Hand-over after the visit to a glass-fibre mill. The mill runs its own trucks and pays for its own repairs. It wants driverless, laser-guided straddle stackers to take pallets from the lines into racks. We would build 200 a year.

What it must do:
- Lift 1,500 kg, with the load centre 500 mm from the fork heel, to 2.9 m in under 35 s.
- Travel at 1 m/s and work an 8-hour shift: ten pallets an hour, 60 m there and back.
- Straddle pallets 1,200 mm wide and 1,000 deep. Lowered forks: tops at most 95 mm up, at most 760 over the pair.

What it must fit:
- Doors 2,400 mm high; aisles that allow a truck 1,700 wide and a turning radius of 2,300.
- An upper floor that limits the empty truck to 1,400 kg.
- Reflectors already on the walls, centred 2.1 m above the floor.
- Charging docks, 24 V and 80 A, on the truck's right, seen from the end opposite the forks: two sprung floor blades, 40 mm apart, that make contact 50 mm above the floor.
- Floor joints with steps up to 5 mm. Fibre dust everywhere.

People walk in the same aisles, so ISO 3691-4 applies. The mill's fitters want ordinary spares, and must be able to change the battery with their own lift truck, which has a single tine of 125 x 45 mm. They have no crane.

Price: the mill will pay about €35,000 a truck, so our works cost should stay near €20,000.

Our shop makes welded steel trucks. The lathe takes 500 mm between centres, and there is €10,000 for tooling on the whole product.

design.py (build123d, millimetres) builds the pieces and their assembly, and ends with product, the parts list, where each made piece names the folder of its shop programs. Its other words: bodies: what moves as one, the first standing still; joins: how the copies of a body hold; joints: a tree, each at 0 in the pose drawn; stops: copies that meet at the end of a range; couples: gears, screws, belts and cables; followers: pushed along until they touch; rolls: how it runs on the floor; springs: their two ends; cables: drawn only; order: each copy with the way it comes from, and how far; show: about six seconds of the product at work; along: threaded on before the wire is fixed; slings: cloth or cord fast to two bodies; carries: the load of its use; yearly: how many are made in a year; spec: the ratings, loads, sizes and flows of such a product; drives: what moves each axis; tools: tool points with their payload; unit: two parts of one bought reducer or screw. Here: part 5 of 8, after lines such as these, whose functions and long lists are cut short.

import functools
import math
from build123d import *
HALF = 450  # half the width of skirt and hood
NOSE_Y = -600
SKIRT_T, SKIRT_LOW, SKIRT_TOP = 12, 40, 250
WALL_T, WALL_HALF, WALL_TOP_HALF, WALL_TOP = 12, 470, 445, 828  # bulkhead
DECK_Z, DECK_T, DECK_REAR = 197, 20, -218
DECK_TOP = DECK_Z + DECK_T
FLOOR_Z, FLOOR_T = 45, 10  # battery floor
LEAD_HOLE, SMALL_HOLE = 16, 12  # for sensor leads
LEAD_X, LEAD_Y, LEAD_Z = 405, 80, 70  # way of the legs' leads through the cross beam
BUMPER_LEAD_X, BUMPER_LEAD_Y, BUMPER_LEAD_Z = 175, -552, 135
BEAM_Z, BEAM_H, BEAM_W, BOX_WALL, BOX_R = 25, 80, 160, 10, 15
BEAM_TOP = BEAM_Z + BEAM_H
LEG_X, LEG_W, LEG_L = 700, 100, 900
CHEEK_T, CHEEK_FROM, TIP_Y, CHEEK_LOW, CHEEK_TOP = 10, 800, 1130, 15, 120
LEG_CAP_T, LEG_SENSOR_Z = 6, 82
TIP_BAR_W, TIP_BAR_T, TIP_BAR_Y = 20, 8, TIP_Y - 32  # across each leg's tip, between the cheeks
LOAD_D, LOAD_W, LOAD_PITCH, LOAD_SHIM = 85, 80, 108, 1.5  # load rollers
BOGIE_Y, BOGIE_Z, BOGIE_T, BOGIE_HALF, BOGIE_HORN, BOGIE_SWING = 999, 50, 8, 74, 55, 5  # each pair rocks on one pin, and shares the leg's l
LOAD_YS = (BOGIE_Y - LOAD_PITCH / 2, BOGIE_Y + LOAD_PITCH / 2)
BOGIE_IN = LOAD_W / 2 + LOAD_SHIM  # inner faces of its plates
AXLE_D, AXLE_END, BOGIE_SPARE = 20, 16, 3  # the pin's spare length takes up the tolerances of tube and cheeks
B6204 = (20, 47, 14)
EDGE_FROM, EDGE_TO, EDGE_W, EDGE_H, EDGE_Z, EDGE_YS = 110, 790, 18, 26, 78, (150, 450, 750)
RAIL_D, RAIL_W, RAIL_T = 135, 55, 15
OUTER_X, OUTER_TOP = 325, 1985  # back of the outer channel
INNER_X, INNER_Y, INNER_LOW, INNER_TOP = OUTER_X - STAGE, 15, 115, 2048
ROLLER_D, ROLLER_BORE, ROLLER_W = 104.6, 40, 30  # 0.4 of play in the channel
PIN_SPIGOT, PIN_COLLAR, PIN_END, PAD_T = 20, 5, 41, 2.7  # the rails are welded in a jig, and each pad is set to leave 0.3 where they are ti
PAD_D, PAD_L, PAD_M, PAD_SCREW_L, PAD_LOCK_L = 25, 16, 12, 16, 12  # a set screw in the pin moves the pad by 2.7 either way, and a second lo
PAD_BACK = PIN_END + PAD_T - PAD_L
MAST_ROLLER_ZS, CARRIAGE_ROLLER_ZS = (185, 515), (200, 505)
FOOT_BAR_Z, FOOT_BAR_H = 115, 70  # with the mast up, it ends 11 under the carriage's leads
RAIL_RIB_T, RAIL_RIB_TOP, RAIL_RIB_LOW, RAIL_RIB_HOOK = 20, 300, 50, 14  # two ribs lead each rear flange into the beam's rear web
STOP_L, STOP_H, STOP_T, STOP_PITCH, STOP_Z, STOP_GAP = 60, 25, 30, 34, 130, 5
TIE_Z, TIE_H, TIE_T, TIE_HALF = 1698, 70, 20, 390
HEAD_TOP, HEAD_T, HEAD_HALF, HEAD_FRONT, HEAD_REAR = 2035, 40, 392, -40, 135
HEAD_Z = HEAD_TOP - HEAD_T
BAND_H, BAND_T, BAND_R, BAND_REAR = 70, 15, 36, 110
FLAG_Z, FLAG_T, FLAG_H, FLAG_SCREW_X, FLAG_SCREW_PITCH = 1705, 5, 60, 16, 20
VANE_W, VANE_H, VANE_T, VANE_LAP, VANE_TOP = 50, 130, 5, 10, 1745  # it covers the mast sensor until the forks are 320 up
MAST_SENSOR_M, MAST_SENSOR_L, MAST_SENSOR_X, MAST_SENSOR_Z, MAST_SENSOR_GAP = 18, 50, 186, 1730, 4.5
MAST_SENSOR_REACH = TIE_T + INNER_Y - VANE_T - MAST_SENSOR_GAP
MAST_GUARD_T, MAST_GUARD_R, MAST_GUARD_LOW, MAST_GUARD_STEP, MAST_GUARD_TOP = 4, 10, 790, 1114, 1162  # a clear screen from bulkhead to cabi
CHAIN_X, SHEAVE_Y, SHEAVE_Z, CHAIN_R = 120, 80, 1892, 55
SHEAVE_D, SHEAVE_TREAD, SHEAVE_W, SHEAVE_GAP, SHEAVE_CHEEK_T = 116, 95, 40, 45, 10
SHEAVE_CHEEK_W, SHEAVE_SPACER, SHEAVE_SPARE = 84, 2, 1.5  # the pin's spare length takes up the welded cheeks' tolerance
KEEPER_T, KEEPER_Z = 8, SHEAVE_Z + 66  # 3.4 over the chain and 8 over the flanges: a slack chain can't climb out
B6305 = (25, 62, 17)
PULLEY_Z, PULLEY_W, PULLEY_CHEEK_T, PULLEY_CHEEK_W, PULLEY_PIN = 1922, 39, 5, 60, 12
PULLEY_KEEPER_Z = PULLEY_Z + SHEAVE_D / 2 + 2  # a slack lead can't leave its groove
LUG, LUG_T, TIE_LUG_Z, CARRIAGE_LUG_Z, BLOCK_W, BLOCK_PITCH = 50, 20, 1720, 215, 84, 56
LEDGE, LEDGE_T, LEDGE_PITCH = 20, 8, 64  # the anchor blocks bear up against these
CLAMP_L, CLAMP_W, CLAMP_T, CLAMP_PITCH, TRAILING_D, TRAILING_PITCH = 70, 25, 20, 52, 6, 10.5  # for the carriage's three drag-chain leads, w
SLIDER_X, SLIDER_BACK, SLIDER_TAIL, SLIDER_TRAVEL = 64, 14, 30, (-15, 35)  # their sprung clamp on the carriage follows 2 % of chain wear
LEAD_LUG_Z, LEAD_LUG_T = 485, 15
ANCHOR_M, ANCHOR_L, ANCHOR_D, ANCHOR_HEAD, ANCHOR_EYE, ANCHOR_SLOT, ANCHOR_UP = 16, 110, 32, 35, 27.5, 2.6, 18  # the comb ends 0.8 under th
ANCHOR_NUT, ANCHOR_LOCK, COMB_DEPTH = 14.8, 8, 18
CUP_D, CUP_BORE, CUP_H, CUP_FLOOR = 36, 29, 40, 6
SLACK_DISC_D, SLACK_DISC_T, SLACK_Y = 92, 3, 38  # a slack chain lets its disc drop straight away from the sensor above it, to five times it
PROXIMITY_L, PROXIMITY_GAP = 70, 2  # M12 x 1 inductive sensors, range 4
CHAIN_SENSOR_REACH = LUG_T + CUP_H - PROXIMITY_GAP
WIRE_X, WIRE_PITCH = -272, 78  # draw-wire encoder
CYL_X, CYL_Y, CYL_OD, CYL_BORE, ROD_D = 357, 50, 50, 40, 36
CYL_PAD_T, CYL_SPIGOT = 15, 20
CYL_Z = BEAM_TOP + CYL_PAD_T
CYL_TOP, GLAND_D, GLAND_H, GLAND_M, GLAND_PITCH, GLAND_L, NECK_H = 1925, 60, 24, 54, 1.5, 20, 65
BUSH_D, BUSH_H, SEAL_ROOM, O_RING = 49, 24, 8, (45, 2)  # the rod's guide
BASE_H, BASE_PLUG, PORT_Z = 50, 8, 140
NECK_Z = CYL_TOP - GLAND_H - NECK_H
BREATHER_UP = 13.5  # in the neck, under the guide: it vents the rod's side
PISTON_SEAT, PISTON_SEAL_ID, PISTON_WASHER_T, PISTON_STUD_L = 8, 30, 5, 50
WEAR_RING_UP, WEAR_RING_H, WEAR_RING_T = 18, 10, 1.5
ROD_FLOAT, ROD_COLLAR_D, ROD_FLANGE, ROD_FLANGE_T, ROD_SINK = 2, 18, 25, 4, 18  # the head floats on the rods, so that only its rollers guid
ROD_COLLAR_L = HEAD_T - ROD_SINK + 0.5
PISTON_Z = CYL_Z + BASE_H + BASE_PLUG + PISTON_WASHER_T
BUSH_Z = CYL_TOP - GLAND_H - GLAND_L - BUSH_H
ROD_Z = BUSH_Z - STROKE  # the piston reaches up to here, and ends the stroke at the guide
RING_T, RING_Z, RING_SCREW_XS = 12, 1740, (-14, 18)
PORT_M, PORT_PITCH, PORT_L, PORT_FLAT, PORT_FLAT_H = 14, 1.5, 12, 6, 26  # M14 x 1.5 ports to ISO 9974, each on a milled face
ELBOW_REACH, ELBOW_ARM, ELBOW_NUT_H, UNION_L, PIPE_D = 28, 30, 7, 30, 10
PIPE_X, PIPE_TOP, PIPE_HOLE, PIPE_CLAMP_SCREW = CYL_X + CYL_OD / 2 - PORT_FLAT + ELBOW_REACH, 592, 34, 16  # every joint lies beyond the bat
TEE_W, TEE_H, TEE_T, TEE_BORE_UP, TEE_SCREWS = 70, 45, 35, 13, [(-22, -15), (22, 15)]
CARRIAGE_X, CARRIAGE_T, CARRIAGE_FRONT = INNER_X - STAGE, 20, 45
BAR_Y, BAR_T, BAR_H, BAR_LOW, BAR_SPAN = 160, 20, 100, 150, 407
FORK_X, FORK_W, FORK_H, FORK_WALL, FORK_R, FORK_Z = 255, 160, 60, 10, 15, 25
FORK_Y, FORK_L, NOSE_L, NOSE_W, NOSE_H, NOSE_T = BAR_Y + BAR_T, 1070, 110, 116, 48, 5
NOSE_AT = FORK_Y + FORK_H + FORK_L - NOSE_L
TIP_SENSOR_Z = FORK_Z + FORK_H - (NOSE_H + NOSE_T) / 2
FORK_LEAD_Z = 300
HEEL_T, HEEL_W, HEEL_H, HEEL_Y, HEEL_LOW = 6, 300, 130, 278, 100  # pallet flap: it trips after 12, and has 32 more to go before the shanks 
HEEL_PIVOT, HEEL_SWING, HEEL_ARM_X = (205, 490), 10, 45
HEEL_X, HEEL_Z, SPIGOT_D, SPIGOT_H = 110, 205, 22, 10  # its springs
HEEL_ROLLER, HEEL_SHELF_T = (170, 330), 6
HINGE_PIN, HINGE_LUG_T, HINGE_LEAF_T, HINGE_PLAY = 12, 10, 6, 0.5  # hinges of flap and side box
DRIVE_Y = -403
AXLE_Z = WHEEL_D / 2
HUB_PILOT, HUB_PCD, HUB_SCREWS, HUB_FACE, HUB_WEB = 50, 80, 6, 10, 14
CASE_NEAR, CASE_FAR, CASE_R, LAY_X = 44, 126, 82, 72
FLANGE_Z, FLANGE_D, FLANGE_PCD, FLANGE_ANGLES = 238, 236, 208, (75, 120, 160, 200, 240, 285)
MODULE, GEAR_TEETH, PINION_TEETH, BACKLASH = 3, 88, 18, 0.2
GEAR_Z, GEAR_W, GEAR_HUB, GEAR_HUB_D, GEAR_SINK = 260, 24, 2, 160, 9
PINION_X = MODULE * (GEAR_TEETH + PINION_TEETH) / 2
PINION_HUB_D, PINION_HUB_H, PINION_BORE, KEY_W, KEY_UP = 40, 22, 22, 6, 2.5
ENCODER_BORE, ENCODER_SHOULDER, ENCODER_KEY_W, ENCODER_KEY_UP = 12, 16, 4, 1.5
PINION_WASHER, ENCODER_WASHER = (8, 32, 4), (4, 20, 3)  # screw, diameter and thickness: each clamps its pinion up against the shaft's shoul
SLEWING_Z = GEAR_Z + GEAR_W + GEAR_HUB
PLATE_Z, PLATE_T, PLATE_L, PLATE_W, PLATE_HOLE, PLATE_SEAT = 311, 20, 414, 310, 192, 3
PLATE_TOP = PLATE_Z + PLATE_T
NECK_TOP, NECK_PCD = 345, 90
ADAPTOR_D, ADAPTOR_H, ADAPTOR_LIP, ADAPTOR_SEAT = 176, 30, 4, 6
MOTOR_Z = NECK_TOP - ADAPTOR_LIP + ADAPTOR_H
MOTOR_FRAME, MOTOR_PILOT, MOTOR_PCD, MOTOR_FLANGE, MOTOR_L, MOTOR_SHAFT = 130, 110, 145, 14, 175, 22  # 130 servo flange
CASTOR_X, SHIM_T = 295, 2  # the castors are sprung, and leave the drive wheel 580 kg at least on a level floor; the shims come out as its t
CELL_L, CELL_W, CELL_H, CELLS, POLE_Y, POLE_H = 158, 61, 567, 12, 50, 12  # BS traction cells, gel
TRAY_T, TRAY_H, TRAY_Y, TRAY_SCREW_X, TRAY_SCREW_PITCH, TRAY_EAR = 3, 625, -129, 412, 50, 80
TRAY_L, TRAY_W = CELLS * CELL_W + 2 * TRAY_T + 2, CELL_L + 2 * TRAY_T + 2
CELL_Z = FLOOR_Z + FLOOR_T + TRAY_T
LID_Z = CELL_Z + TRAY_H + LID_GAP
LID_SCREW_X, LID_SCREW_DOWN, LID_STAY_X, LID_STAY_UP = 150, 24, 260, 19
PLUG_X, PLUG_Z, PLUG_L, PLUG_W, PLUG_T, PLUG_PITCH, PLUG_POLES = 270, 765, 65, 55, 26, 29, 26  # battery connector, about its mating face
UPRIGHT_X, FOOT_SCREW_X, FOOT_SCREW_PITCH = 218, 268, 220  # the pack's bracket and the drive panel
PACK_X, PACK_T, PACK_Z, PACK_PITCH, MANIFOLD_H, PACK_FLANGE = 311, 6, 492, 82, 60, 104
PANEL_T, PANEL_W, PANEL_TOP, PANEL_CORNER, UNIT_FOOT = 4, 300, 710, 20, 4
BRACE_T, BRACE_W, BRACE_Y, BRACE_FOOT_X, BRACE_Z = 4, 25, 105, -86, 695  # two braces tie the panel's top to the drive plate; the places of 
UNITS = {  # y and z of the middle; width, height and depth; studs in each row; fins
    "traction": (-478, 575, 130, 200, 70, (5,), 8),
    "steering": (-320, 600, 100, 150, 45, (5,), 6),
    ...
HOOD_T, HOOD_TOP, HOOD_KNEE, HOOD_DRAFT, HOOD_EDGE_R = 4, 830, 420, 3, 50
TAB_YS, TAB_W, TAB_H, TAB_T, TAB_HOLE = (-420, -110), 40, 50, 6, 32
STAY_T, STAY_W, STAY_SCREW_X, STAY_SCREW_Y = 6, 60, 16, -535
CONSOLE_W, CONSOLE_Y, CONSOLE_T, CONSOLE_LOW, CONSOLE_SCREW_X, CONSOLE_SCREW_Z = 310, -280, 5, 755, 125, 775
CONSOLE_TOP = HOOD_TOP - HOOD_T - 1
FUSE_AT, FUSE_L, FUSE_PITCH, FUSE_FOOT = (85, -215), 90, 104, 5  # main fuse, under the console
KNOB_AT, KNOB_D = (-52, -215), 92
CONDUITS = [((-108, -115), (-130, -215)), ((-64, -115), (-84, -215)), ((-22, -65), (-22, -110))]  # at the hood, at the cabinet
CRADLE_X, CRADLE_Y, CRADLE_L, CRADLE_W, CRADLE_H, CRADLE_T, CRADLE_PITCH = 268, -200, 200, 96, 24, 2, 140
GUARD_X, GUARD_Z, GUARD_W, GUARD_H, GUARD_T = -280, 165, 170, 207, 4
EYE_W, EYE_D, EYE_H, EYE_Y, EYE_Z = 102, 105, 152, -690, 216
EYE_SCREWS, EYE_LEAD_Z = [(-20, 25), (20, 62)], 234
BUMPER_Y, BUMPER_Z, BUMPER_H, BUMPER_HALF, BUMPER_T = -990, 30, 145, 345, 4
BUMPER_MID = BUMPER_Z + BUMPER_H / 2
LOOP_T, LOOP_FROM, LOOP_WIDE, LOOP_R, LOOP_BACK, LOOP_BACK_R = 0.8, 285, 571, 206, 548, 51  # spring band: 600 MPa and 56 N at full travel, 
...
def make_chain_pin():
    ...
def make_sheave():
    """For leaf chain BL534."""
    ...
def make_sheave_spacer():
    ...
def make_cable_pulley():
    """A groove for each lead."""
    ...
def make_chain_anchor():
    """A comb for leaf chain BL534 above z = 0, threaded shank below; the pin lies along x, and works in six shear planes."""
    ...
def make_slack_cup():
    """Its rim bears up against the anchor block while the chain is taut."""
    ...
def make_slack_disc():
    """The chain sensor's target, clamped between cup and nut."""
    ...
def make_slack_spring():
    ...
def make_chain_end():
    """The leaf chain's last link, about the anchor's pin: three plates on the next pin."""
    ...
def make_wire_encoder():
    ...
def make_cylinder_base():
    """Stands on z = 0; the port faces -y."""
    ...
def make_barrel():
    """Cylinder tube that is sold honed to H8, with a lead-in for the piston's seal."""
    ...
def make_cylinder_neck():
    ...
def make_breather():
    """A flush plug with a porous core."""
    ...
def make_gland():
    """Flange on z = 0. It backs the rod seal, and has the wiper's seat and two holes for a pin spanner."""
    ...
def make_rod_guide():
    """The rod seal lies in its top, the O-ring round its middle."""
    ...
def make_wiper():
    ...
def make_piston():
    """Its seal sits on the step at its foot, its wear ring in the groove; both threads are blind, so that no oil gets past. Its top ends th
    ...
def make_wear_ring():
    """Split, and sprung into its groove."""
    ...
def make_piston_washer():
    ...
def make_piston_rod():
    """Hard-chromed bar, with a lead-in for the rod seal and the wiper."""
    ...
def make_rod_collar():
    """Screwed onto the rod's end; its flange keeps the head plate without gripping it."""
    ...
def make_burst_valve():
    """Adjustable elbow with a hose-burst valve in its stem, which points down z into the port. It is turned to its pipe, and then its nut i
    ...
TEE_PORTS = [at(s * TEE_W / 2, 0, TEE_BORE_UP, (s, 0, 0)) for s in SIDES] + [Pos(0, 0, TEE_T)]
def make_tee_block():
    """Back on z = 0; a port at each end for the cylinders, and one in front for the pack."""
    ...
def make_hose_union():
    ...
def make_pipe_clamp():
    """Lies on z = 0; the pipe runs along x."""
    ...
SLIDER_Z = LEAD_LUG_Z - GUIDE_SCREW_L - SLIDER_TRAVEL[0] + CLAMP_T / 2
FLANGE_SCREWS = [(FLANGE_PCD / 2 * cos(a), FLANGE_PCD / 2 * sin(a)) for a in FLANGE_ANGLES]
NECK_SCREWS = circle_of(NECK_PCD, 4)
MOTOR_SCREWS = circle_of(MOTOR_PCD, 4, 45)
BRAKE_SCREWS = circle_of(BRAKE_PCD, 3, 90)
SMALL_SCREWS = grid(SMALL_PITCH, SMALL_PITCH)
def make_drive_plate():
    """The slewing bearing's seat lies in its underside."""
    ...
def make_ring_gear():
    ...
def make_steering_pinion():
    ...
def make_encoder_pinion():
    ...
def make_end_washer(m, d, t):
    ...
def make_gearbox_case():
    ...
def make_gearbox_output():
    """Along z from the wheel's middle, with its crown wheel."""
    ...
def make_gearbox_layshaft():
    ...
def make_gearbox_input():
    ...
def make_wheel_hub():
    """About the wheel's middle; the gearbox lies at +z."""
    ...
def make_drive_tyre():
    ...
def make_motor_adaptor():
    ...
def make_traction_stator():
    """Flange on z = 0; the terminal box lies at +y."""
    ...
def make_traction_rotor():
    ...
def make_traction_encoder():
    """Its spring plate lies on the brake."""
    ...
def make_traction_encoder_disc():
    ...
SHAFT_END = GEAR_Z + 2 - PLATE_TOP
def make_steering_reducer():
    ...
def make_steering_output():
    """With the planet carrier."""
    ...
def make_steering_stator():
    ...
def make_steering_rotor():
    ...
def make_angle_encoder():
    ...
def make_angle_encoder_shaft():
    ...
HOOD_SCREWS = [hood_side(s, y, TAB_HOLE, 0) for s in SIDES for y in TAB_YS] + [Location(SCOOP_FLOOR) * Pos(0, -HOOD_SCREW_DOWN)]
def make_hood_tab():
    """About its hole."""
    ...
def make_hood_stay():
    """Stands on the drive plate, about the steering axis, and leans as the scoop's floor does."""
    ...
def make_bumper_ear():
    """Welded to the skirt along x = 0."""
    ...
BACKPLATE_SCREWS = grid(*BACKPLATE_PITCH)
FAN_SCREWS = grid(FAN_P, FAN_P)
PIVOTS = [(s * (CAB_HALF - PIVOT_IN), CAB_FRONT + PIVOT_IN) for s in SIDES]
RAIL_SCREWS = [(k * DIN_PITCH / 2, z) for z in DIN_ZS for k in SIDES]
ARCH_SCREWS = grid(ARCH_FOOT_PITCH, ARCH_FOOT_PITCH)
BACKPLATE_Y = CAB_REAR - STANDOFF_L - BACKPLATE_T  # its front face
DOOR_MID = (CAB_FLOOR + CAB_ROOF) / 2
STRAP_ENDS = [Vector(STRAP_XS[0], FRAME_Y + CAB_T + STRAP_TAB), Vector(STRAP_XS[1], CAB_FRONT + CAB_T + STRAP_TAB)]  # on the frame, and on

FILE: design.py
def make_pendant_plug():
    with BuildPart() as plug:
        revolve(half_section((22, 5), (27, 5), (27, 20), (20, 22), (18, 40), (9, 46), (0, 46), (0, 5), (15.8, 5), (15.8, 12), (22, 12)), Axis.Z)
    return plug.part


def make_vent_filter():
    """Louvred frame, without its mat."""
    with BuildPart() as vent:
        block(-FAN_S / 2 - 3, FAN_S / 2 + 3, -FAN_S / 2 - 3, FAN_S / 2 + 3, 0, FILTER_T)
        with GridLocations(0, 12, 1, 8):
            Box(92, 7, FILTER_T, align=ON, mode=CUT)
        drill(CLEAR[4], FILTER_T, *[Pos(x, y, FILTER_T) for x, y in FAN_SCREWS])
        drill(9, FILTER_T - 4, *[Pos(x, y, FILTER_T) for x, y in FAN_SCREWS])
    return vent.part


def make_fan_guard():
    with BuildPart() as guard:
        with BuildSketch():
            RectangleRounded(FAN_S, FAN_S, 6)
            Circle(FAN_BORE / 2, mode=CUT)
            for r in range(50, 10, -9):
                Circle(r + 1)
                Circle(r - 1, mode=CUT)
            Circle(7)
            Rectangle(FAN_S, 3)
            Rectangle(3, FAN_S)
            holes(CLEAR[4], FAN_SCREWS)
        extrude(amount=FAN_GUARD_T)
    return guard.part


def make_gyro():
    with BuildPart() as gyro:
        block(-GYRO_PITCH / 2 - 6, GYRO_PITCH / 2 + 6, -22, 22, 0, 3)
        block(-26, 26, -22, 22, 0, 24)
        drill(CLEAR[4], 3, *[Pos(k * GYRO_PITCH / 2, 0, 3) for k in SIDES])
    return gyro.part


def make_antenna():
    """Knuckle and whip; it leans toward -x."""
    with BuildPart() as antenna:
        boss(SENSOR_M, 12, Pos(0, 0, -12))
        extrude(hexagon(19), 6)
        revolve(half_section((0, 6), (22, 6), (22, 34, 8), (0, 34)), Axis.Z)
        with Locations(Pos(0, 0, 28) * Rot(0, -ANTENNA_LEAN, 0)):
            Cylinder(7, 40, align=ON)
            Cone(5, 3, 180, align=ON)
    return antenna.part


def backplate():
    with BuildSketch() as blank:
        RectangleRounded(BACKPLATE_W, BACKPLATE_H, 5)
        holes(CLEAR[5], BACKPLATE_SCREWS)
    return blank.sketch


def make_rail_plate():
    with BuildPart() as plate:
        with BuildSketch():
            add(backplate())
            holes(CLINCH[4][0], RAIL_SCREWS)
        extrude(amount=BACKPLATE_T)
    return plate.part


def make_computer_plate():
    with BuildPart() as plate:
        with BuildSketch():
            add(backplate())
            holes(CLINCH[4][0], grid(*COMPUTER_PITCH, 0, COMPUTER_Z))
            holes(4.2, grid(*BOARD_PITCH, 0, BOARD_Z))
        extrude(amount=BACKPLATE_T)
    return plate.part


def make_din_rail():
    with BuildPart() as rail:
        extrude(Plane.YZ * outline(*mirrored((13.5, 0), (13.5, 6.5), (17.5, 6.5), (17.5, 7.5), (12.5, 7.5), (12.5, 1))), DIN_L / 2, both=True)
        drill(5.2, 1, *[Pos(k * DIN_PITCH / 2, 0, 1) for k in SIDES])
    return rail.part


@functools.cache
def make_rail_unit(w, h, d):
    """A bought unit with terminal steps above and below; its foot catches behind the rail's flanges."""
    with BuildPart() as unit:
        extrude(Plane.YZ * outline(*mirrored((17.55, 7.5), (17.55, 6.45), (16.9, 6.45), (17.9, 4), (h / 2, 4), (h / 2, 0.7 * d), (h / 2 - 12, 0.7 * d), (h / 2 - 12, d, 2))), w / 2, both=True)
    return unit.part


def make_computer():
    w, h = COMPUTER_PITCH[0] / 2, COMPUTER_H / 2
    with BuildPart() as computer:
        block(-w - 8, w + 8, -h, h, 0, 3)
        block(10 - w, w - 10, -h, h, 0, 62)
        with Locations((0, 0, 54)):
            with GridLocations(14, 0, 13, 1):
                Box(7, 2 * h, 8, align=ON, mode=CUT)
        for x in SOCKET_XS:
            block(x - 8, x + 8, -h - 4, -h, 18, 32)
        drill(CLEAR[4], 3, *[Pos(x, y, 3) for x, y in grid(*COMPUTER_PITCH)])
    return computer.part


def make_io_module():
    """A bought housing on its flange, with its plugs along the upper and lower edges."""
    with BuildPart() as module:
        with BuildSketch():
            Rectangle(BOARD_L, BOARD_W)
            holes(3.2, grid(*BOARD_PITCH))
        extrude(amount=BOARD_T)
        block(-58, 58, -39, 39, 0, 30)
    return module.part


# ---- Arch. Each tube lies along z, with the outside of the arch at +x.


def arch_tube(length, start, end):
    """Mitred by start and end degrees; the long side is +x."""
    with BuildPart() as tube:
        add(Pos(0, 0, -ARCH_D) * make_ring(ARCH_D - 2 * ARCH_WALL, ARCH_D, length + 2 * ARCH_D))
        split(bisect_by=Plane((0, 0, 0), z_dir=(sin(start), 0, cos(start))))
        split(bisect_by=Plane((0, 0, length), z_dir=(sin(end), 0, -cos(end))))
    return tube.part


def make_arch_leg():
    return arch_tube(ARCH_KNEE - CAB_TOP - ARCH_FOOT_T, 0, ARCH_SLOPE / 2)


def make_arch_shoulder():
    mid = SHOULDER_L / 2 + LAMP_UP
    with BuildPart() as shoulder:
        add(arch_tube(SHOULDER_L, ARCH_SLOPE / 2, 45 - ARCH_SLOPE / 2))
        drill(3, 2 * ARCH_WALL, *[at(ARCH_D / 2, 0, mid + k * LAMP_PITCH / 2, RIGHT) for k in SIDES])
        drill(8, 2 * ARCH_WALL, at(ARCH_D / 2, 0, mid, RIGHT))
    return shoulder.part


def make_arch_crown():
    with BuildPart() as crown:
        add(arch_tube(2 * CROWN_HALF, 45 - ARCH_SLOPE / 2, 45 - ARCH_SLOPE / 2))
        drill(SMALL_HOLE, 3 * ARCH_WALL, at(-ARCH_D / 2, 0, CROWN_HALF, LEFT), *[at(0, ARCH_D / 2, CROWN_HALF + s * NAV_LEAD_X, REAR) for s in SIDES])
    return crown.part


def make_arch_foot():
    with BuildPart() as foot:
        with BuildSketch():
            RectangleRounded(ARCH_FOOT, ARCH_FOOT, 8)
            holes(ARCH_LEAD, [(0, 0)])
            holes(CLEAR[6], ARCH_SCREWS)
        extrude(amount=ARCH_FOOT_T)
    return foot.part


def make_scanner_table():
    with BuildPart() as table:
        with BuildSketch():
            RectangleRounded(TABLE_L, TABLE_W, 6)
            holes(CLEAR[5], grid(*TABLE_PITCH))
        extrude(amount=TABLE_T)
    return table.part


def make_levelling_plate():
    with BuildPart() as plate:
        with BuildSketch():
            RectangleRounded(TABLE_L, TABLE_W, 6)
            holes(CLEAR[5], grid(*TABLE_PITCH) + grid(*NAV_PITCH))
        extrude(amount=TABLE_T)
    return plate.part


def make_beacon_plate():
    with BuildPart() as plate:
        with BuildSketch():
            Circle(BEACON_D / 2)
            holes(SENSOR_M, [(0, 0)])
        extrude(amount=TABLE_T)
    return plate.part


def make_beacon():
    """Sounder base; it hangs by the hollow stud under z = 0."""
    with BuildPart() as base:
        revolve(half_section((0, -7), (SENSOR_M, -7), (SENSOR_M, 0), (BEACON_D, 0), (BEACON_D - 2, 22), (BEACON_D - 5, 22), (BEACON_D - 5, 25), (BEACON_D - 2, 25), (BEACON_D - 6, BEACON_H), (0, BEACON_H)), Axis.Z)
    return base.part


def make_beacon_lens():
    with BuildPart() as lens:
        revolve(half_section((0, BEACON_H), (76, BEACON_H), (72, BEACON_H + 42, 16), (0, BEACON_H + 42)), Axis.Z)
    return lens.part


def make_indicator():
    """Amber light bar with a saddle for the tube; along y."""
    with BuildPart() as lamp:
        block(-11, 11, -LAMP_L / 2, LAMP_L / 2, -2, 10)
        fillet(lamp.edges().group_by(Axis.Z)[-1], 4)
        boss(ARCH_D, 2 * LAMP_L, at(0, -LAMP_L, -ARCH_D / 2, REAR), mode=CUT)
        drill(CLEAR[3], 12, *[Pos(0, k * LAMP_PITCH / 2, 10) for k in SIDES])
        drill(7, 6, *[Pos(0, k * LAMP_PITCH / 2, 10) for k in SIDES])
    return lamp.part


def make_navigator_base():
    with BuildPart() as base:
        with BuildSketch():
            RectangleRounded(106, 106, 24)
        extrude(amount=18)
        boss(14, 14, *[at(s * NAV_LEAD_X, 53, 9, REAR) for s in SIDES])
        drill(5, 9, *[at(x, y, 0, DOWN) for x, y in grid(*NAV_PITCH)])
    return base.part


def make_navigator_body():
    with BuildPart() as body:
        with BuildSketch(Plane.XY.offset(18)):
            RectangleRounded(106, 106, 24)
        extrude(amount=18)
        chamfer(body.edges().group_by(Axis.Z)[-1], 4)
        revolve(half_section((0, 36), (92, 36), (86, 54), (0, 54)), Axis.Z)
    return body.part


def make_navigator_window():
    with BuildPart() as window:
        revolve(half_section((0, 54), (72, 54), (76, 108), (0, 108)), Axis.Z)
    return window.part


def make_navigator_cap():
    with BuildPart() as cap:
        revolve(half_section((0, 108), (82, 108), (82, 116.5, 4), (0, 116.5)), Axis.Z)
    return cap.part


# ---- Places


def outward(side, x, y, z):
    """On that side of the truck, looking away from its middle, with y up."""
    return at(side * x, y, z, (side, 0, 0), (0, side, 0))


def on(places, *heights):
    """Each place, shifted along its own z by each height."""
    return [place * Pos(0, 0, h) for place in places for h in heights]


def over(place, points, z=0, way=UP):
    """Points of a pattern on a place, at height z."""
    return [place * at(x, y, z, way) for x, y in points]


def placed(places, piece):
    return [place * piece for place in places]


BEAM_MID = BEAM_Z + BEAM_H / 2
OUTER_MID, INNER_MID = RAIL_D / 2, INNER_Y + RAIL_D / 2
BOGIES = [outward(s, LEG_X, BOGIE_Y, BOGIE_Z) for s in SIDES]
BOGIE_PINS = on(BOGIES, LEG_W / 2 + CHEEK_T)
LOAD_AXLES = [outward(s, LEG_X, y, LOAD_D / 2) for s in SIDES for y in LOAD_YS]
LEG_SENSORS = [at(s * LEG_X, TIP_Y - 4 - LEG_CAP_T, LEG_SENSOR_Z, REAR) for s in SIDES]
FORK_SENSORS = [at(s * FORK_X, NOSE_AT + NOSE_L - NOSE_T, TIP_SENSOR_Z, REAR) for s in SIDES]
LEG_EDGES = [outward(s, LEG_X + LEG_W / 2, LEG_L / 2, EDGE_Z) for s in SIDES]
ROLLER_PINS = [outward(s, INNER_X, OUTER_MID, z) for s in SIDES for z in MAST_ROLLER_ZS] + [outward(s, CARRIAGE_X, INNER_MID, z) for s in SIDES for z in CARRIAGE_ROLLER_ZS]
CARRIAGE_STOPS = [outward(-s, RAIL_T - INNER_X, INNER_MID, STOP_Z) for s in SIDES]
SHEAVE_PINS = [outward(s, CHAIN_X + SHEAVE_GAP / 2 + SHEAVE_CHEEK_T, SHEAVE_Y, SHEAVE_Z) for s in SIDES]
SHEAVE_NEAR = -SHEAVE_CHEEK_T - (SHEAVE_GAP - SHEAVE_W) / 2
SHEAVE_FAR = SHEAVE_NEAR - SHEAVE_W
PULLEY_HALF = (PULLEY_W + 1) / 2 + PULLEY_CHEEK_T
PULLEY_AT = outward(1, PULLEY_HALF, SHEAVE_Y, PULLEY_Z)
LUGS = [Pos(s * CHAIN_X, SHEAVE_Y - CHAIN_R, TIE_LUG_Z) for s in SIDES] + [at(s * CHAIN_X, SHEAVE_Y + CHAIN_R, CARRIAGE_LUG_Z, UP, LEFT) for s in SIDES]
EYE_UP = LUG_T + ANCHOR_UP + ANCHOR_EYE
CHAIN_PINS = [lug * at(ANCHOR_D / 2, 0, EYE_UP, RIGHT) for lug in LUGS]
CHAIN_SENSORS = [lug * Pos(0, SLACK_Y, LUG_T) for lug in LUGS[:2]]
MAST_SENSOR = at(MAST_SENSOR_X, -TIE_T, MAST_SENSOR_Z, FRONT)
FLAG_AT = at(INNER_X - RAIL_W / 2, INNER_Y + RAIL_D, FLAG_Z, REAR, LEFT)
CLAMP_AT = Pos(0, SHEAVE_Y - CHAIN_R, TIE_Z + TIE_H / 2)
SLIDER_AT = Pos(0, SHEAVE_Y + CHAIN_R, SLIDER_Z)
CLAMP_SEATS = [clamp * at(x, CLAMP_W, 0, REAR) for clamp in (CLAMP_AT, SLIDER_AT * Rot(0, 0, 180)) for x, _ in CLAMP_SCREWS]
CLAMP_NUTS = [SLIDER_AT * at(x, SLIDER_BACK, 0, REAR) for x, _ in CLAMP_SCREWS]
LEAD_LUGS = [Pos(s * SLIDER_X, SHEAVE_Y + CHAIN_R, LEAD_LUG_Z) for s in SIDES]
LEAD_SPRINGS = over(SLIDER_AT, [(s * SLIDER_X, 0) for s in SIDES], CLAMP_T / 2)
CYLINDERS = [Pos(s * CYL_X, CYL_Y, 0) for s in SIDES]
GLAND_Z = CYL_TOP - GLAND_H
ELBOWS = [at(s * (PIPE_X - ELBOW_REACH), CYL_Y, PORT_Z, (s, 0, 0), FRONT) for s in SIDES]
UNIONS = [TEE_AT * port for port in TEE_PORTS] + [Pos(PACK_X, DRIVE_Y, PACK_Z) * at(35, 65, 0, REAR)]
WIRE_AT = Pos(WIRE_X, -TIE_T / 2, TIE_Z + TIE_H)
JUNCTION_AT = at(0, BAR_Y, BAR_LOW + BAR_H / 2, FRONT)
HEEL_SWITCH = at(HEEL_ARM_X + LIMIT_T / 2, HEEL_ROLLER[0], HEEL_ROLLER[1] - LIMIT_REACH, LEFT, FRONT)
HEEL_LUG_X = HEEL_ARM_X + HINGE_LEAF_T / 2 + HINGE_PLAY
HEEL_SEATS = [at(s * HEEL_X, y, HEEL_Z, way) for y, way in ((FORK_Y, REAR), (HEEL_Y, FRONT)) for s in SIDES]
BOX_PIVOT = (HALF + BOX_BACK / 2, BOX_Y, BOX_PIVOT_Z)
BOX_LUGS = [Pos(BOX_PIVOT) * at(0, k * BOX_HINGE_Y, 0, (0, k, 0), (0, 0, -k)) for k in SIDES]
HINGE_PINS = on([outward(s, HEEL_LUG_X, *HEEL_PIVOT) for s in SIDES] + BOX_LUGS, HINGE_LUG_T)
DRIVE_AT = Pos(0, DRIVE_Y, 0)
WHEEL_AT = at(0, DRIVE_Y, AXLE_Z, RIGHT)
MOTOR_AT = Pos(0, DRIVE_Y, MOTOR_Z)
BRAKE_AT = MOTOR_AT * Pos(0, 0, MOTOR_L)
SENSE_AT, STEER_AT = (Pos(s * PINION_X, DRIVE_Y, PLATE_TOP) for s in SIDES)
MESH = Rot(0, 0, 180 / PINION_TEETH)  # a gap of the pinion faces the ring gear's tooth
PINION_AT = MESH * Pos(0, 0, SHAFT_END - 1)
CASTORS = [at(s * CASTOR_X, DRIVE_Y, CASTOR_H, UP, FRONT) for s in SIDES]
SMALL_CASTORS = [at(x, y, BOX_CASTOR_H, UP, FRONT) for x, y in BOX_CASTORS]

TRAY_AT = Pos(0, TRAY_Y, CELL_Z)
CELL_XS = [(k - (CELLS - 1) / 2) * CELL_W for k in range(CELLS)]
POLE_Z = CELL_H + POLE_H
LID_SEATS = [at(s * LID_SCREW_X, TRAY_Y - TRAY_W / 2, LID_Z - LID_SCREW_DOWN, FRONT) for s in SIDES]
PLUG_AT = at(PLUG_X, -WALL_T, PLUG_Z, FRONT)
HARNESS = [Pos(*low, CONSOLE_TOP) for low, _ in CONDUITS]
PACK_AT = Pos(PACK_X, DRIVE_Y, PACK_Z)
UNIT_AT = {name: outward(-1, UPRIGHT_X + PANEL_T, y, z) for name, (y, z, *_) in UNITS.items()}
KNOB, FUSE_PLACE = Pos(*KNOB_AT, CONSOLE_TOP), at(*FUSE_AT, CONSOLE_TOP - CONSOLE_T, DOWN)
PENDANT_AT = Pos(CRADLE_X, CRADLE_Y, HOOD_TOP + CRADLE_T)
GUARD_AT = at(GUARD_X, NOSE_Y, GUARD_Z, FRONT)
EYE_AT = Pos(GUARD_X, EYE_Y, EYE_Z)
BUMPER_AT = at(0, BUMPER_Y, BUMPER_MID, FRONT)
CAMS = [at(s * PUSH_X, CAM_Y, BUMPER_MID, REAR, UP) for s in SIDES]
LOOPS = [at(0, 0, BUMPER_MID, (0, 0, s), (s, 0, 0)) for s in SIDES]
LOOP_CLAMPS = [at(s * EAR_SCREW_X, LOOP_END_Y - LOOP_T, BUMPER_MID, FRONT) for s in SIDES]
SLEEVES = [at(s * PUSH_X, NOSE_Y, BUMPER_MID, FRONT) for s in SIDES]
BUMPER_SENSORS = [at(s * (PUSH_X - GUIDE_HALF), BUMPER_SENSOR_Y, BUMPER_MID, (-s, 0, 0)) for s in SIDES]
BRACE_TOPS = [at(-UPRIGHT_X, DRIVE_Y + y, BRACE_Z, LEFT) for _, y in BRACE_FEET]
SWITCH_NUTS = over(HEEL_SWITCH, SWITCH_HOLES, -HEEL_SHELF_T, DOWN)
INSULATOR_AT, CHARGER = Pos(*CONTACT_AT, BOX_CASTOR_H + BOX_BASE_T), at(*CHARGER_AT, BOX_CASTOR_H + BOX_BASE_T, UP, REAR)
INSULATOR_SCREWS = over(INSULATOR_AT, [(0, k * INSULATOR_PITCH / 2) for k in SIDES], INSULATOR_T)
SHOES = over(INSULATOR_AT, [(k * CONTACT_PITCH / 2, 0) for k in SIDES])
DOORS = [Pos(x, y, DOOR_MID) for x, y in PIVOTS]
STRAP_TABS = [Pos(s * end.X, end.Y, STRAP_Z) for end in STRAP_ENDS for s in SIDES]
CABINET_SCREWS = [at(s * MOUNT_X, CAB_REAR - CAB_T, z, FRONT) for s in SIDES for z in MOUNT_ZS]
OUTLETS = [at(x, CAB_REAR, OUTLET_Z, REAR) for x in OUTLET_XS]
LATCH_AT = at(LATCH_X, CAB_FRONT, LATCH_Z, FRONT)
SCREEN_AT = outward(1, CAB_HALF, SCREEN_Y, SCREEN_Z)
SOCKET, KEY = outward(1, CAB_HALF, *SOCKET_AT), outward(1, CAB_HALF, *KEY_AT)
STOP_BUTTONS = [outward(s, CAB_HALF, *STOP_AT) for s in SIDES]
VENTS = [at(s * VENT_X, VENT_Y, CAB_FLOOR - ROOF_T, DOWN) for s in SIDES]
FAN_AT = at(-VENT_X, VENT_Y, CAB_FLOOR + FAN_T, DOWN)
RAIL_PLATE_AT, COMPUTER_PLATE_AT = (at(s * BACKPLATE_X, BACKPLATE_Y, BACKPLATE_Z, FRONT) for s in SIDES)  # on their front faces
RAILS = [RAIL_PLATE_AT * Pos(0, z, 0) for z in DIN_ZS]
RAIL_AT = {name: RAILS[rail] * Pos(x, 0, 0) for name, (rail, x, *_) in RAIL_UNITS.items()}
TERMINALS = over(RAILS[1], [((TERMINAL[0] + 1) * k - 42, 0) for k in range(6)])
BOARD_AT = COMPUTER_PLATE_AT * Pos(0, BOARD_Z, STANDOFF_L - BACKPLATE_T)
ARCH_FEET = [at(s * ARCH_X, ARCH_Y, CAB_TOP, UP, (s, 0, 0)) for s in SIDES]
SHOULDERS = [foot * Pos(0, 0, ARCH_KNEE - CAB_TOP) * Rot(0, -ARCH_SLOPE, 0) for foot in ARCH_FEET]
LAMPS = [shoulder * at(ARCH_D / 2, 0, SHOULDER_L / 2 + LAMP_UP, RIGHT) for shoulder in SHOULDERS]
TABLE_AT, NAV_AT = Pos(0, ARCH_Y, TABLE_Z), Pos(0, ARCH_Y, NAV_Z)
BEACON_AT = at(0, ARCH_Y, ARCH_TOP - ARCH_D / 2 - TABLE_T, DOWN)
SMALL_BUSHES = [*[outward(-s, FORK_W / 2 - FORK_X, FORK_Y + FORK_H / 2, FORK_LEAD_Z) for s in SIDES], *[at(s * BUMPER_LEAD_X, NOSE_Y, BUMPER_LEAD_Z, FRONT) for s in SIDES],
                GUARD_AT * Pos(0, EYE_LEAD_Z - GUARD_Z, GUARD_T), *[at(s * NAV_LEAD_X, ARCH_Y + ARCH_D / 2, ARCH_TOP, REAR) for s in SIDES], *[outward(s, HALF, *SKIN_LEAD) for s in SIDES]]
LONG_BUSHES = [place for s in SIDES for place in (at(s * LEAD_X, -WALL_T, LEAD_Z, FRONT), Pos(s * BUMPER_LEAD_X, BUMPER_LEAD_Y, DECK_TOP), outward(s, LEG_X + LEG_W / 2, LEAD_Y, LEAD_Z))]
ROLLER = (ROLLER_BORE, ROLLER_D, ROLLER_W)

if __name__ == "__main__":
    assembly = Compound(children=[
        at(0, 0, 0, FRONT) * make_bulkhead(),  # Bulkhead-1
        Location() * make_skirt(),  # Skirt-1
        Pos(0, DRIVE_Y, DECK_Z) * make_deck(),  # Deck-1
        at(0, DECK_REAR, SKIRT_LOW, FRONT) * make_partition(),  # Partition-1
        Pos(0, TRAY_Y, FLOOR_Z) * make_battery_floor(),  # Battery floor-1
        *placed(over(DRIVE_AT, POSTS, DECK_TOP), make_drive_post()),  # Drive post
        at(0, BEAM_W / 2, BEAM_MID, RIGHT) * make_cross_beam(),  # Cross beam-1
        *placed([at(s * LEG_X, LEG_L / 2, BEAM_MID, (0, -s, 0), (s, 0, 0)) for s in SIDES], make_leg()),  # Leg
        *placed([at(s * LEG_X + x, TIP_Y, 0, RIGHT) for s in SIDES for x in (-LEG_W / 2 - CHEEK_T, LEG_W / 2)], make_leg_cheek()),  # Leg cheek
        *placed([Pos(s * LEG_X, TIP_Y, 0) for s in SIDES], make_leg_cap()),  # Leg cap
        *placed([Pos(s * LEG_X, TIP_BAR_Y, BEAM_TOP + LEG_CAP_T) for s in SIDES], make_tip_bar()),  # Tip bar
        *placed([Location((s * OUTER_X, OUTER_MID, BEAM_TOP), 90 * s) for s in SIDES], make_outer_rail()),  # Outer rail
        *placed([at(s * x - RAIL_RIB_T / 2, 0, 0, RIGHT) for s in SIDES for x in (OUTER_X - RAIL_W + RAIL_RIB_T / 2, OUTER_X - RAIL_RIB_T / 2)], make_rail_rib()),  # Rail rib
        at(0, 0, TIE_Z, FRONT) * make_mast_tie(),  # Mast tie-1
        *placed([at(s * CHAIN_X + k * LEDGE_PITCH / 2, 0, TIE_LUG_Z + LUG_T, REAR, LEFT) for s in SIDES for k in SIDES], make_anchor_ledge()),  # Anchor ledge
        *placed(LUGS[:2], make_anchor_block()),  # Anchor block
        *placed([at(x, 10.5 - TIE_T, TIE_LUG_Z + LUG_T / 2, FRONT) for x in BLOCK_XS], make_cap_screw(10, 30)),  # Anchor block screw
        *placed([CLAMP_AT * Rot(0, 0, 180), CLAMP_AT, SLIDER_AT * Rot(0, 0, 180)], make_lead_clamp()),  # Lead clamp
        *placed(on(CLAMP_SEATS, 1.6), make_cap_screw(6, 60)),  # Clamp screw
        *placed(LUGS[2:], make_anchor_lug()),  # Anchor lug
        *placed([at(s * CYL_X, CYL_Y, BEAM_TOP, UP, (s, 0, 0)) for s in SIDES], make_cylinder_pad()),  # Cylinder pad
        *placed([at(s * CYL_X, CYL_Y, RING_Z - s * RING_T / 2, (0, 0, s), (s, 0, 0)) for s in SIDES], make_cylinder_ring()),  # Cylinder ring
        *placed([at(x, 6.5 - TIE_T, z, FRONT) for x, z in RING_SCREWS], make_cap_screw(6, 25)),  # Ring screw
        *placed([Pos(s * MOUNT_X, CAB_REAR / 2, sum(MOUNT_ZS) / 2) for s in SIDES], make_cabinet_mount()),  # Cabinet mount
        *placed(on(HOOD_SCREWS[:4], -HOOD_T - TAB_T), make_hood_tab()),  # Hood tab
        *placed([at(s * HALF, LOOP_END_Y + EAR_T / 2, BUMPER_MID, (0, -s, 0), (s, 0, 0)) for s in SIDES], make_bumper_ear()),  # Bumper ear
        *placed(on(BOGIES, BOGIE_IN, -BOGIE_IN - BOGIE_T), make_bogie_plate()),  # Bogie plate
        *placed(BOGIE_PINS, make_bogie_pin()),  # Bogie pin
        *placed(on(LOAD_AXLES, -LOAD_W / 2), make_load_roller()),  # Load roller
        *placed(on(LOAD_AXLES, LOAD_W / 2 - B6204[2], -LOAD_W / 2), make_outer_ring(*B6204)),  # Load bearing outer ring
        *placed(on(LOAD_AXLES, LOAD_W / 2 - B6204[2], -LOAD_W / 2), make_inner_ring(*B6204)),  # Load bearing inner ring
        *placed(on(LOAD_AXLES, B6204[2] - LOAD_W / 2), make_roller_sleeve()),  # Roller sleeve
        *placed(on(LOAD_AXLES, LOAD_W / 2, -BOGIE_IN), make_ring(AXLE_D + 0.1, 28, LOAD_SHIM)),  # Roller shim
        *placed(LOAD_AXLES, make_load_axle()),  # Load axle
        *placed(on(BOGIE_PINS, -LEG_W - 2 * CHEEK_T - BOGIE_SPARE - 1.25), make_circlip(AXLE_D)),  # Bogie circlip
        *placed(LEG_EDGES, make_safety_edge()),  # Safety edge
        *placed([edge * Pos(y - LEG_L / 2, 0, 4) for edge in LEG_EDGES for y in EDGE_YS], make_button_screw(5, 12)),  # Edge screw
        *placed(LEG_SENSORS + FORK_SENSORS, make_photo_sensor()),  # Photo sensor
        *placed([Pos(s * CASTOR_X, DRIVE_Y, CASTOR_H) for s in SIDES], make_castor_shim()),  # Castor shim
        *placed([Pos(s * CASTOR_X, DRIVE_Y, CASTOR_H) for s in SIDES], make_castor_plate()),  # Castor plate
        *placed(CASTORS, make_castor_fork()),  # Castor fork
        *placed(CASTORS, make_castor_arm()),  # Castor arm
        *placed([castor * at(CASTOR_SEAT, 0, CASTOR_SPRING_Z, RIGHT) for castor in CASTORS], make_castor_spring()),  # Castor spring
        *placed(CASTORS, make_castor_wheel()),  # Castor wheel
        *placed([at(s * CASTOR_X + x, DRIVE_Y + y, CASTOR_H - CASTOR_PT, DOWN) for s in SIDES for x, y in CASTOR_HOLES], make_cap_screw(10, 25)),  # Castor screw
        Pos(0, DRIVE_Y, PLATE_Z) * make_drive_plate(),  # Drive plate-1
        *placed(over(DRIVE_AT, POSTS, PLATE_TOP), make_cap_screw(12, 40)),  # Post screw
        at(0, DRIVE_Y, SLEWING_Z + SLEWING_B, DOWN) * make_slewing_outer_ring(),  # Slewing outer ring-1
        at(0, DRIVE_Y, SLEWING_Z + SLEWING_B, DOWN) * make_slewing_inner_ring(),  # Slewing inner ring-1
        *placed(over(DRIVE_AT, circle_of(SLEWING_PCO, SLEWING_N), SLEWING_Z + SLEWING_SINK, DOWN), make_cap_screw(8, 30)),  # Slewing screw
        Pos(0, DRIVE_Y, GEAR_Z) * make_ring_gear(),  # Ring gear-1
        *placed(over(DRIVE_AT, circle_of(SLEWING_PCI, SLEWING_N), GEAR_Z + GEAR_SINK, DOWN), make_cap_screw(8, 30)),  # Gear screw
        DRIVE_AT * make_gearbox_case(),  # Gearbox case-1
        WHEEL_AT * make_gearbox_output(),  # Gearbox output-1
        Pos(LAY_X, DRIVE_Y, 0) * make_gearbox_layshaft(),  # Gearbox layshaft-1
        DRIVE_AT * make_gearbox_input(),  # Gearbox input-1
        *placed(over(DRIVE_AT, FLANGE_SCREWS, FLANGE_Z, DOWN), make_cap_screw(10, 40)),  # Gearbox screw
        WHEEL_AT * make_wheel_hub(),  # Wheel hub-1
        WHEEL_AT * make_drive_tyre(),  # Drive tyre-1
        *placed(over(WHEEL_AT, circle_of(HUB_PCD, HUB_SCREWS), HUB_FACE - HUB_WEB, DOWN), make_cap_screw(10, 25)),  # Hub screw
        Pos(0, DRIVE_Y, NECK_TOP - ADAPTOR_LIP) * make_motor_adaptor(),  # Motor adaptor-1
        *placed(over(MOTOR_AT, NECK_SCREWS, -ADAPTOR_SEAT - 9), make_cap_screw(8, 25)),  # Adaptor screw
        MOTOR_AT * make_traction_stator(),  # Traction stator-1
        MOTOR_AT * make_traction_rotor(),  # Traction rotor-1
        *placed(over(MOTOR_AT, MOTOR_SCREWS, MOTOR_FLANGE), make_cap_screw(8, 30)),  # Motor screw
        BRAKE_AT * make_brake_body(),  # Brake body-1
        BRAKE_AT * make_brake_plate(),  # Brake plate-1
        BRAKE_AT * make_brake_rotor(),  # Brake rotor-1
        BRAKE_AT * Pos(0, 0, BRAKE_L - 16) * make_brake_release(),  # Brake release-1
        BRAKE_AT * Pos(0, 0, BRAKE_L) * make_traction_encoder(),  # Traction encoder-1
        BRAKE_AT * Pos(0, 0, BRAKE_L) * make_traction_encoder_disc(),  # Traction encoder disc-1
        BRAKE_AT * at(10, 0, BRAKE_L + 43, RIGHT) * make_set_screw(4, 4),  # Encoder hub screw-1
        *placed(over(BRAKE_AT, BRAKE_SCREWS, BRAKE_L + 2), make_cap_screw(6, 60)),  # Brake screw
        STEER_AT * make_steering_reducer(),  # Steering reducer-1
        STEER_AT * MESH * make_steering_output(),  # Steering output-1
        STEER_AT * make_steering_stator(),  # Steering stator-1
        STEER_AT * make_steering_rotor(),  # Steering rotor-1
        STEER_AT * PINION_AT * make_steering_pinion(),  # Steering pinion-1
        STEER_AT * PINION_AT * at(PINION_BORE / 2 + KEY_UP + 6, 0, GEAR_W + PINION_HUB_H / 2, RIGHT) * make_set_screw(6, 6),  # Pinion set screw-1
        STEER_AT * PINION_AT * at(0, 0, 0, DOWN) * make_end_washer(*PINION_WASHER),  # Pinion washer-1
        STEER_AT * PINION_AT * at(0, 0, -PINION_WASHER[2], DOWN) * make_cap_screw(8, 20),  # Pinion end screw-1
        SENSE_AT * make_angle_encoder(),  # Angle encoder-1
        SENSE_AT * MESH * make_angle_encoder_shaft(),  # Angle encoder shaft-1
        SENSE_AT * PINION_AT * make_encoder_pinion(),  # Encoder pinion-1
        SENSE_AT * PINION_AT * at(ENCODER_BORE / 2 + ENCODER_KEY_UP + 12, 0, GEAR_W + PINION_HUB_H / 2, RIGHT) * make_set_screw(6, 12),  # Encoder set screw-1
        SENSE_AT * PINION_AT * at(0, 0, 0, DOWN) * make_end_washer(*ENCODER_WASHER),  # Encoder washer-1
        SENSE_AT * PINION_AT * at(0, 0, -ENCODER_WASHER[2], DOWN) * make_cap_screw(4, 12),  # Encoder end screw-1
        *placed(over(SENSE_AT, SMALL_SCREWS, 10) + over(STEER_AT, SMALL_SCREWS, 10), make_cap_screw(6, 20)),  # Reducer screw
        Pos(0, DRIVE_Y, PLATE_TOP) * make_hood_stay(),  # Hood stay-1
        *placed([Pos(s * STAY_SCREW_X, STAY_SCREW_Y, PLATE_TOP + STAY_T) for s in SIDES], make_cap_screw(6, 16)),  # Stay screw
        *placed([cylinder * Location((0, 0, CYL_Z), 90 * s) for s, cylinder in zip(SIDES, CYLINDERS)], make_cylinder_base()),  # Cylinder base
        *placed(on(CYLINDERS, CYL_Z + BASE_H), make_barrel()),  # Barrel
        *placed(on(CYLINDERS, NECK_Z), make_cylinder_neck()),  # Cylinder neck
        *placed([cylinder * at(0, GLAND_D / 2 - 0.2, NECK_Z + BREATHER_UP, REAR) for cylinder in CYLINDERS], make_breather()),  # Breather
        *placed(on(CYLINDERS, GLAND_Z), make_gland()),  # Gland
        *placed([cylinder * at(0, 0, BUSH_Z + BUSH_H, DOWN) for cylinder in CYLINDERS], make_rod_seal_seal()),  # U-cup
        *placed(on(CYLINDERS, BUSH_Z), make_rod_guide()),  # Rod guide
        *placed(on(CYLINDERS, BUSH_Z + 8.25), make_o_ring(*O_RING)),  # O-ring
        *placed(on(CYLINDERS, CYL_TOP - 5), make_wiper()),  # Wiper
        *placed(on(CYLINDERS, ROD_Z), make_piston_rod()),  # Piston rod
        *placed([cylinder * at(0, 0, ROD_Z - PISTON_STUD_L / 2, DOWN) for cylinder in CYLINDERS], make_set_screw(12, PISTON_STUD_L)),  # Piston stud
        *placed(on(CYLINDERS, PISTON_Z), make_piston()),  # Piston
        *placed([cylinder * at(0, 0, PISTON_Z + PISTON_SEAT, DOWN) for cylinder in CYLINDERS], make_rod_seal_seal(PISTON_SEAL_ID, CYL_BORE)),  # Piston seal
        *placed(on(CYLINDERS, PISTON_Z + WEAR_RING_UP), make_wear_ring()),  # Wear ring
        *placed(on(CYLINDERS, PISTON_Z - PISTON_WASHER_T), make_piston_washer()),  # Piston washer
        *placed([cylinder * at(0, 0, PISTON_Z - PISTON_WASHER_T, DOWN) for cylinder in CYLINDERS], make_cap_screw(12, 25)),  # Piston screw

        *placed(on(CYLINDERS, HEAD_Z), make_rod_collar()),  # Rod collar
        *placed(on(CYLINDERS, HEAD_Z + ROD_COLLAR_L + ROD_FLANGE_T), make_cap_screw(12, 50)),  # Rod screw
        *placed([outward(s, CYL_X + CYL_SPIGOT / 2 - 0.05 + 20, CYL_Y, BEAM_TOP + CYL_PAD_T / 2) for s in SIDES], make_set_screw(6, 20)),  # Pad set screw
        *placed(ELBOWS, make_burst_valve()),  # Burst valve
        *placed(ELBOWS, make_nut(PORT_M, 19, ELBOW_NUT_H)),  # Elbow nut
        TEE_AT * make_tee_block(),  # Tee block-1
        *placed(over(TEE_AT, TEE_SCREWS, TEE_T - 6.5), make_cap_screw(6, 40)),  # Tee screw
        *placed(UNIONS, make_hose_union()),  # Hose union
        *placed(PIPE_CLAMPS, make_pipe_clamp()),  # Pipe clamp
        *placed([clamp * Pos(0, PIPE_CLAMP_SCREW, 2 * TEE_BORE_UP - 6.5) for clamp in PIPE_CLAMPS], make_cap_screw(6, 30)),  # Pipe clamp screw
        Location((-INNER_X, INNER_MID, INNER_LOW), -90) * make_left_inner_rail(),  # Left inner rail-1
        Location((INNER_X, INNER_MID, INNER_LOW), 90) * make_right_inner_rail(),  # Right inner rail-1
        at(0, INNER_Y + RAIL_T, FOOT_BAR_Z, FRONT) * make_foot_bar(),  # Foot bar-1
        Pos(0, 0, HEAD_Z) * make_head_plate(),  # Head plate-1
        Pos(0, 0, HEAD_TOP - BAND_H) * make_head_band(),  # Head band-1
        FLAG_AT * make_mast_flag(),  # Mast flag-1
        *placed(over(FLAG_AT, FLAG_SCREWS, FLAG_T), make_button_screw(4, 10)),  # Flag screw
        at(INNER_X - RAIL_W + VANE_LAP, INNER_Y, VANE_TOP, FRONT) * make_mast_vane(),  # Mast vane-1
        MAST_SENSOR * make_proximity_sensor(MAST_SENSOR_M, MAST_SENSOR_L, MAST_SENSOR_REACH),  # Mast sensor-1
        Location() * make_mast_guard(),  # Mast guard-1
        *placed(MAST_GUARD_SEATS, make_ring(5.3, 15, 1.2)),  # Mast guard washer
        *placed(on(MAST_GUARD_SEATS, 1.2), make_button_screw(5, 12)),  # Mast guard screw
        *placed([seat * at(0, 0, -MAST_GUARD_T - CAB_T, DOWN) for seat in MAST_GUARD_SEATS[3:]], make_clinch_nut(5)),  # Mast guard nut
        *placed(on(SHEAVE_PINS, -SHEAVE_CHEEK_T, -SHEAVE_GAP - 2 * SHEAVE_CHEEK_T), make_sheave_cheek()),  # Sheave cheek
        *placed([Pos(s * CHAIN_X, SHEAVE_Y, KEEPER_Z) for s in SIDES], make_chain_keeper()),  # Chain keeper
        *placed(on([PULLEY_AT], -PULLEY_CHEEK_T, -2 * PULLEY_HALF), make_pulley_cheek()),  # Pulley cheek
        Pos(0, SHEAVE_Y, PULLEY_KEEPER_Z) * make_pulley_keeper(),  # Pulley keeper-1
        *placed(ROLLER_PINS, make_roller_pin()),  # Roller pin
        *placed(on(ROLLER_PINS, PIN_COLLAR), make_inner_ring(*ROLLER)),  # Mast roller inner ring
        *placed(on(ROLLER_PINS, PIN_COLLAR), make_outer_ring(*ROLLER, 2)),  # Mast roller
        *placed(on(ROLLER_PINS, PIN_COLLAR + ROLLER_W + 0.05), make_circlip(ROLLER_BORE)),  # Roller circlip
        *placed(on(ROLLER_PINS, PAD_BACK), make_side_pad()),  # Side pad
        *placed([pin * at(0, 0, PAD_BACK - PAD_SCREW_L, DOWN) for pin in ROLLER_PINS], make_set_screw(PAD_M, PAD_SCREW_L)),  # Side pad screw
        *placed([pin * at(0, 0, PAD_BACK - PAD_SCREW_L - PAD_LOCK_L, DOWN) for pin in ROLLER_PINS], make_set_screw(PAD_M, PAD_LOCK_L)),  # Side pad lock screw
        *placed(CARRIAGE_STOPS, make_carriage_stop()),  # Carriage stop
        *placed([stop * Pos(k * STOP_PITCH / 2, 0, STOP_T) for stop in CARRIAGE_STOPS for k in SIDES], make_cap_screw(8, 40)),  # Stop screw
        *placed(on(SHEAVE_PINS, SHEAVE_FAR), make_sheave()),  # Sheave
        *placed(on(SHEAVE_PINS, SHEAVE_NEAR - B6305[2], SHEAVE_FAR), make_outer_ring(*B6305)),  # Sheave bearing outer ring
        *placed(on(SHEAVE_PINS, SHEAVE_NEAR - B6305[2], SHEAVE_FAR), make_inner_ring(*B6305)),  # Sheave bearing inner ring
        *placed(on(SHEAVE_PINS, SHEAVE_NEAR, SHEAVE_FAR - SHEAVE_SPACER), make_sheave_spacer()),  # Sheave spacer
        *placed(SHEAVE_PINS, make_sheave_pin()),  # Sheave pin
        *placed(on(SHEAVE_PINS, -SHEAVE_GAP - 2 * SHEAVE_CHEEK_T - SHEAVE_SPARE - 1.25), make_circlip(B6305[0])),  # Sheave circlip
        PULLEY_AT * Pos(0, 0, -PULLEY_HALF - PULLEY_W / 2) * make_cable_pulley(),  # Cable pulley-1
        PULLEY_AT * make_pulley_pin(),  # Pulley pin-1
        PULLEY_AT * Pos(0, 0, -2 * PULLEY_HALF - SHEAVE_SPARE - 1.15) * make_circlip(PULLEY_PIN),  # Pulley circlip-1
        *placed(on(LUGS, LUG_T + ANCHOR_UP), make_chain_anchor()),  # Chain anchor
        *placed(on(LUGS, EYE_UP), make_chain_end()),  # Chain end
        *placed(CHAIN_PINS, make_chain_pin()),  # Chain pin
        *placed(on(CHAIN_PINS, -ANCHOR_D - 0.83), make_e_clip()),  # Chain circlip
        *placed(on(LUGS[:2], -CUP_H - SLACK_DISC_T - ANCHOR_NUT - ANCHOR_LOCK) + on(LUGS[2:], LUG_T), make_nut(ANCHOR_M, 24, ANCHOR_LOCK)),  # Anchor lock nut
        *placed(on(LUGS[:2], -CUP_H - SLACK_DISC_T - ANCHOR_NUT) + on(LUGS[2:], -ANCHOR_NUT), make_nut(ANCHOR_M, 24, ANCHOR_NUT)),  # Anchor nut
        *placed(on(LUGS[:2], -CUP_H), make_slack_cup()),  # Slack cup
        *placed(on(LUGS[:2], -CUP_H - SLACK_DISC_T), make_slack_disc()),  # Slack disc
        *placed(on(LUGS[:2], CUP_FLOOR - CUP_H), make_slack_spring()),  # Slack spring
        *placed(CHAIN_SENSORS, make_proximity_sensor(SENSOR_M, PROXIMITY_L, CHAIN_SENSOR_REACH)),  # Chain sensor
        WIRE_AT * make_wire_encoder(),  # Draw-wire encoder-1
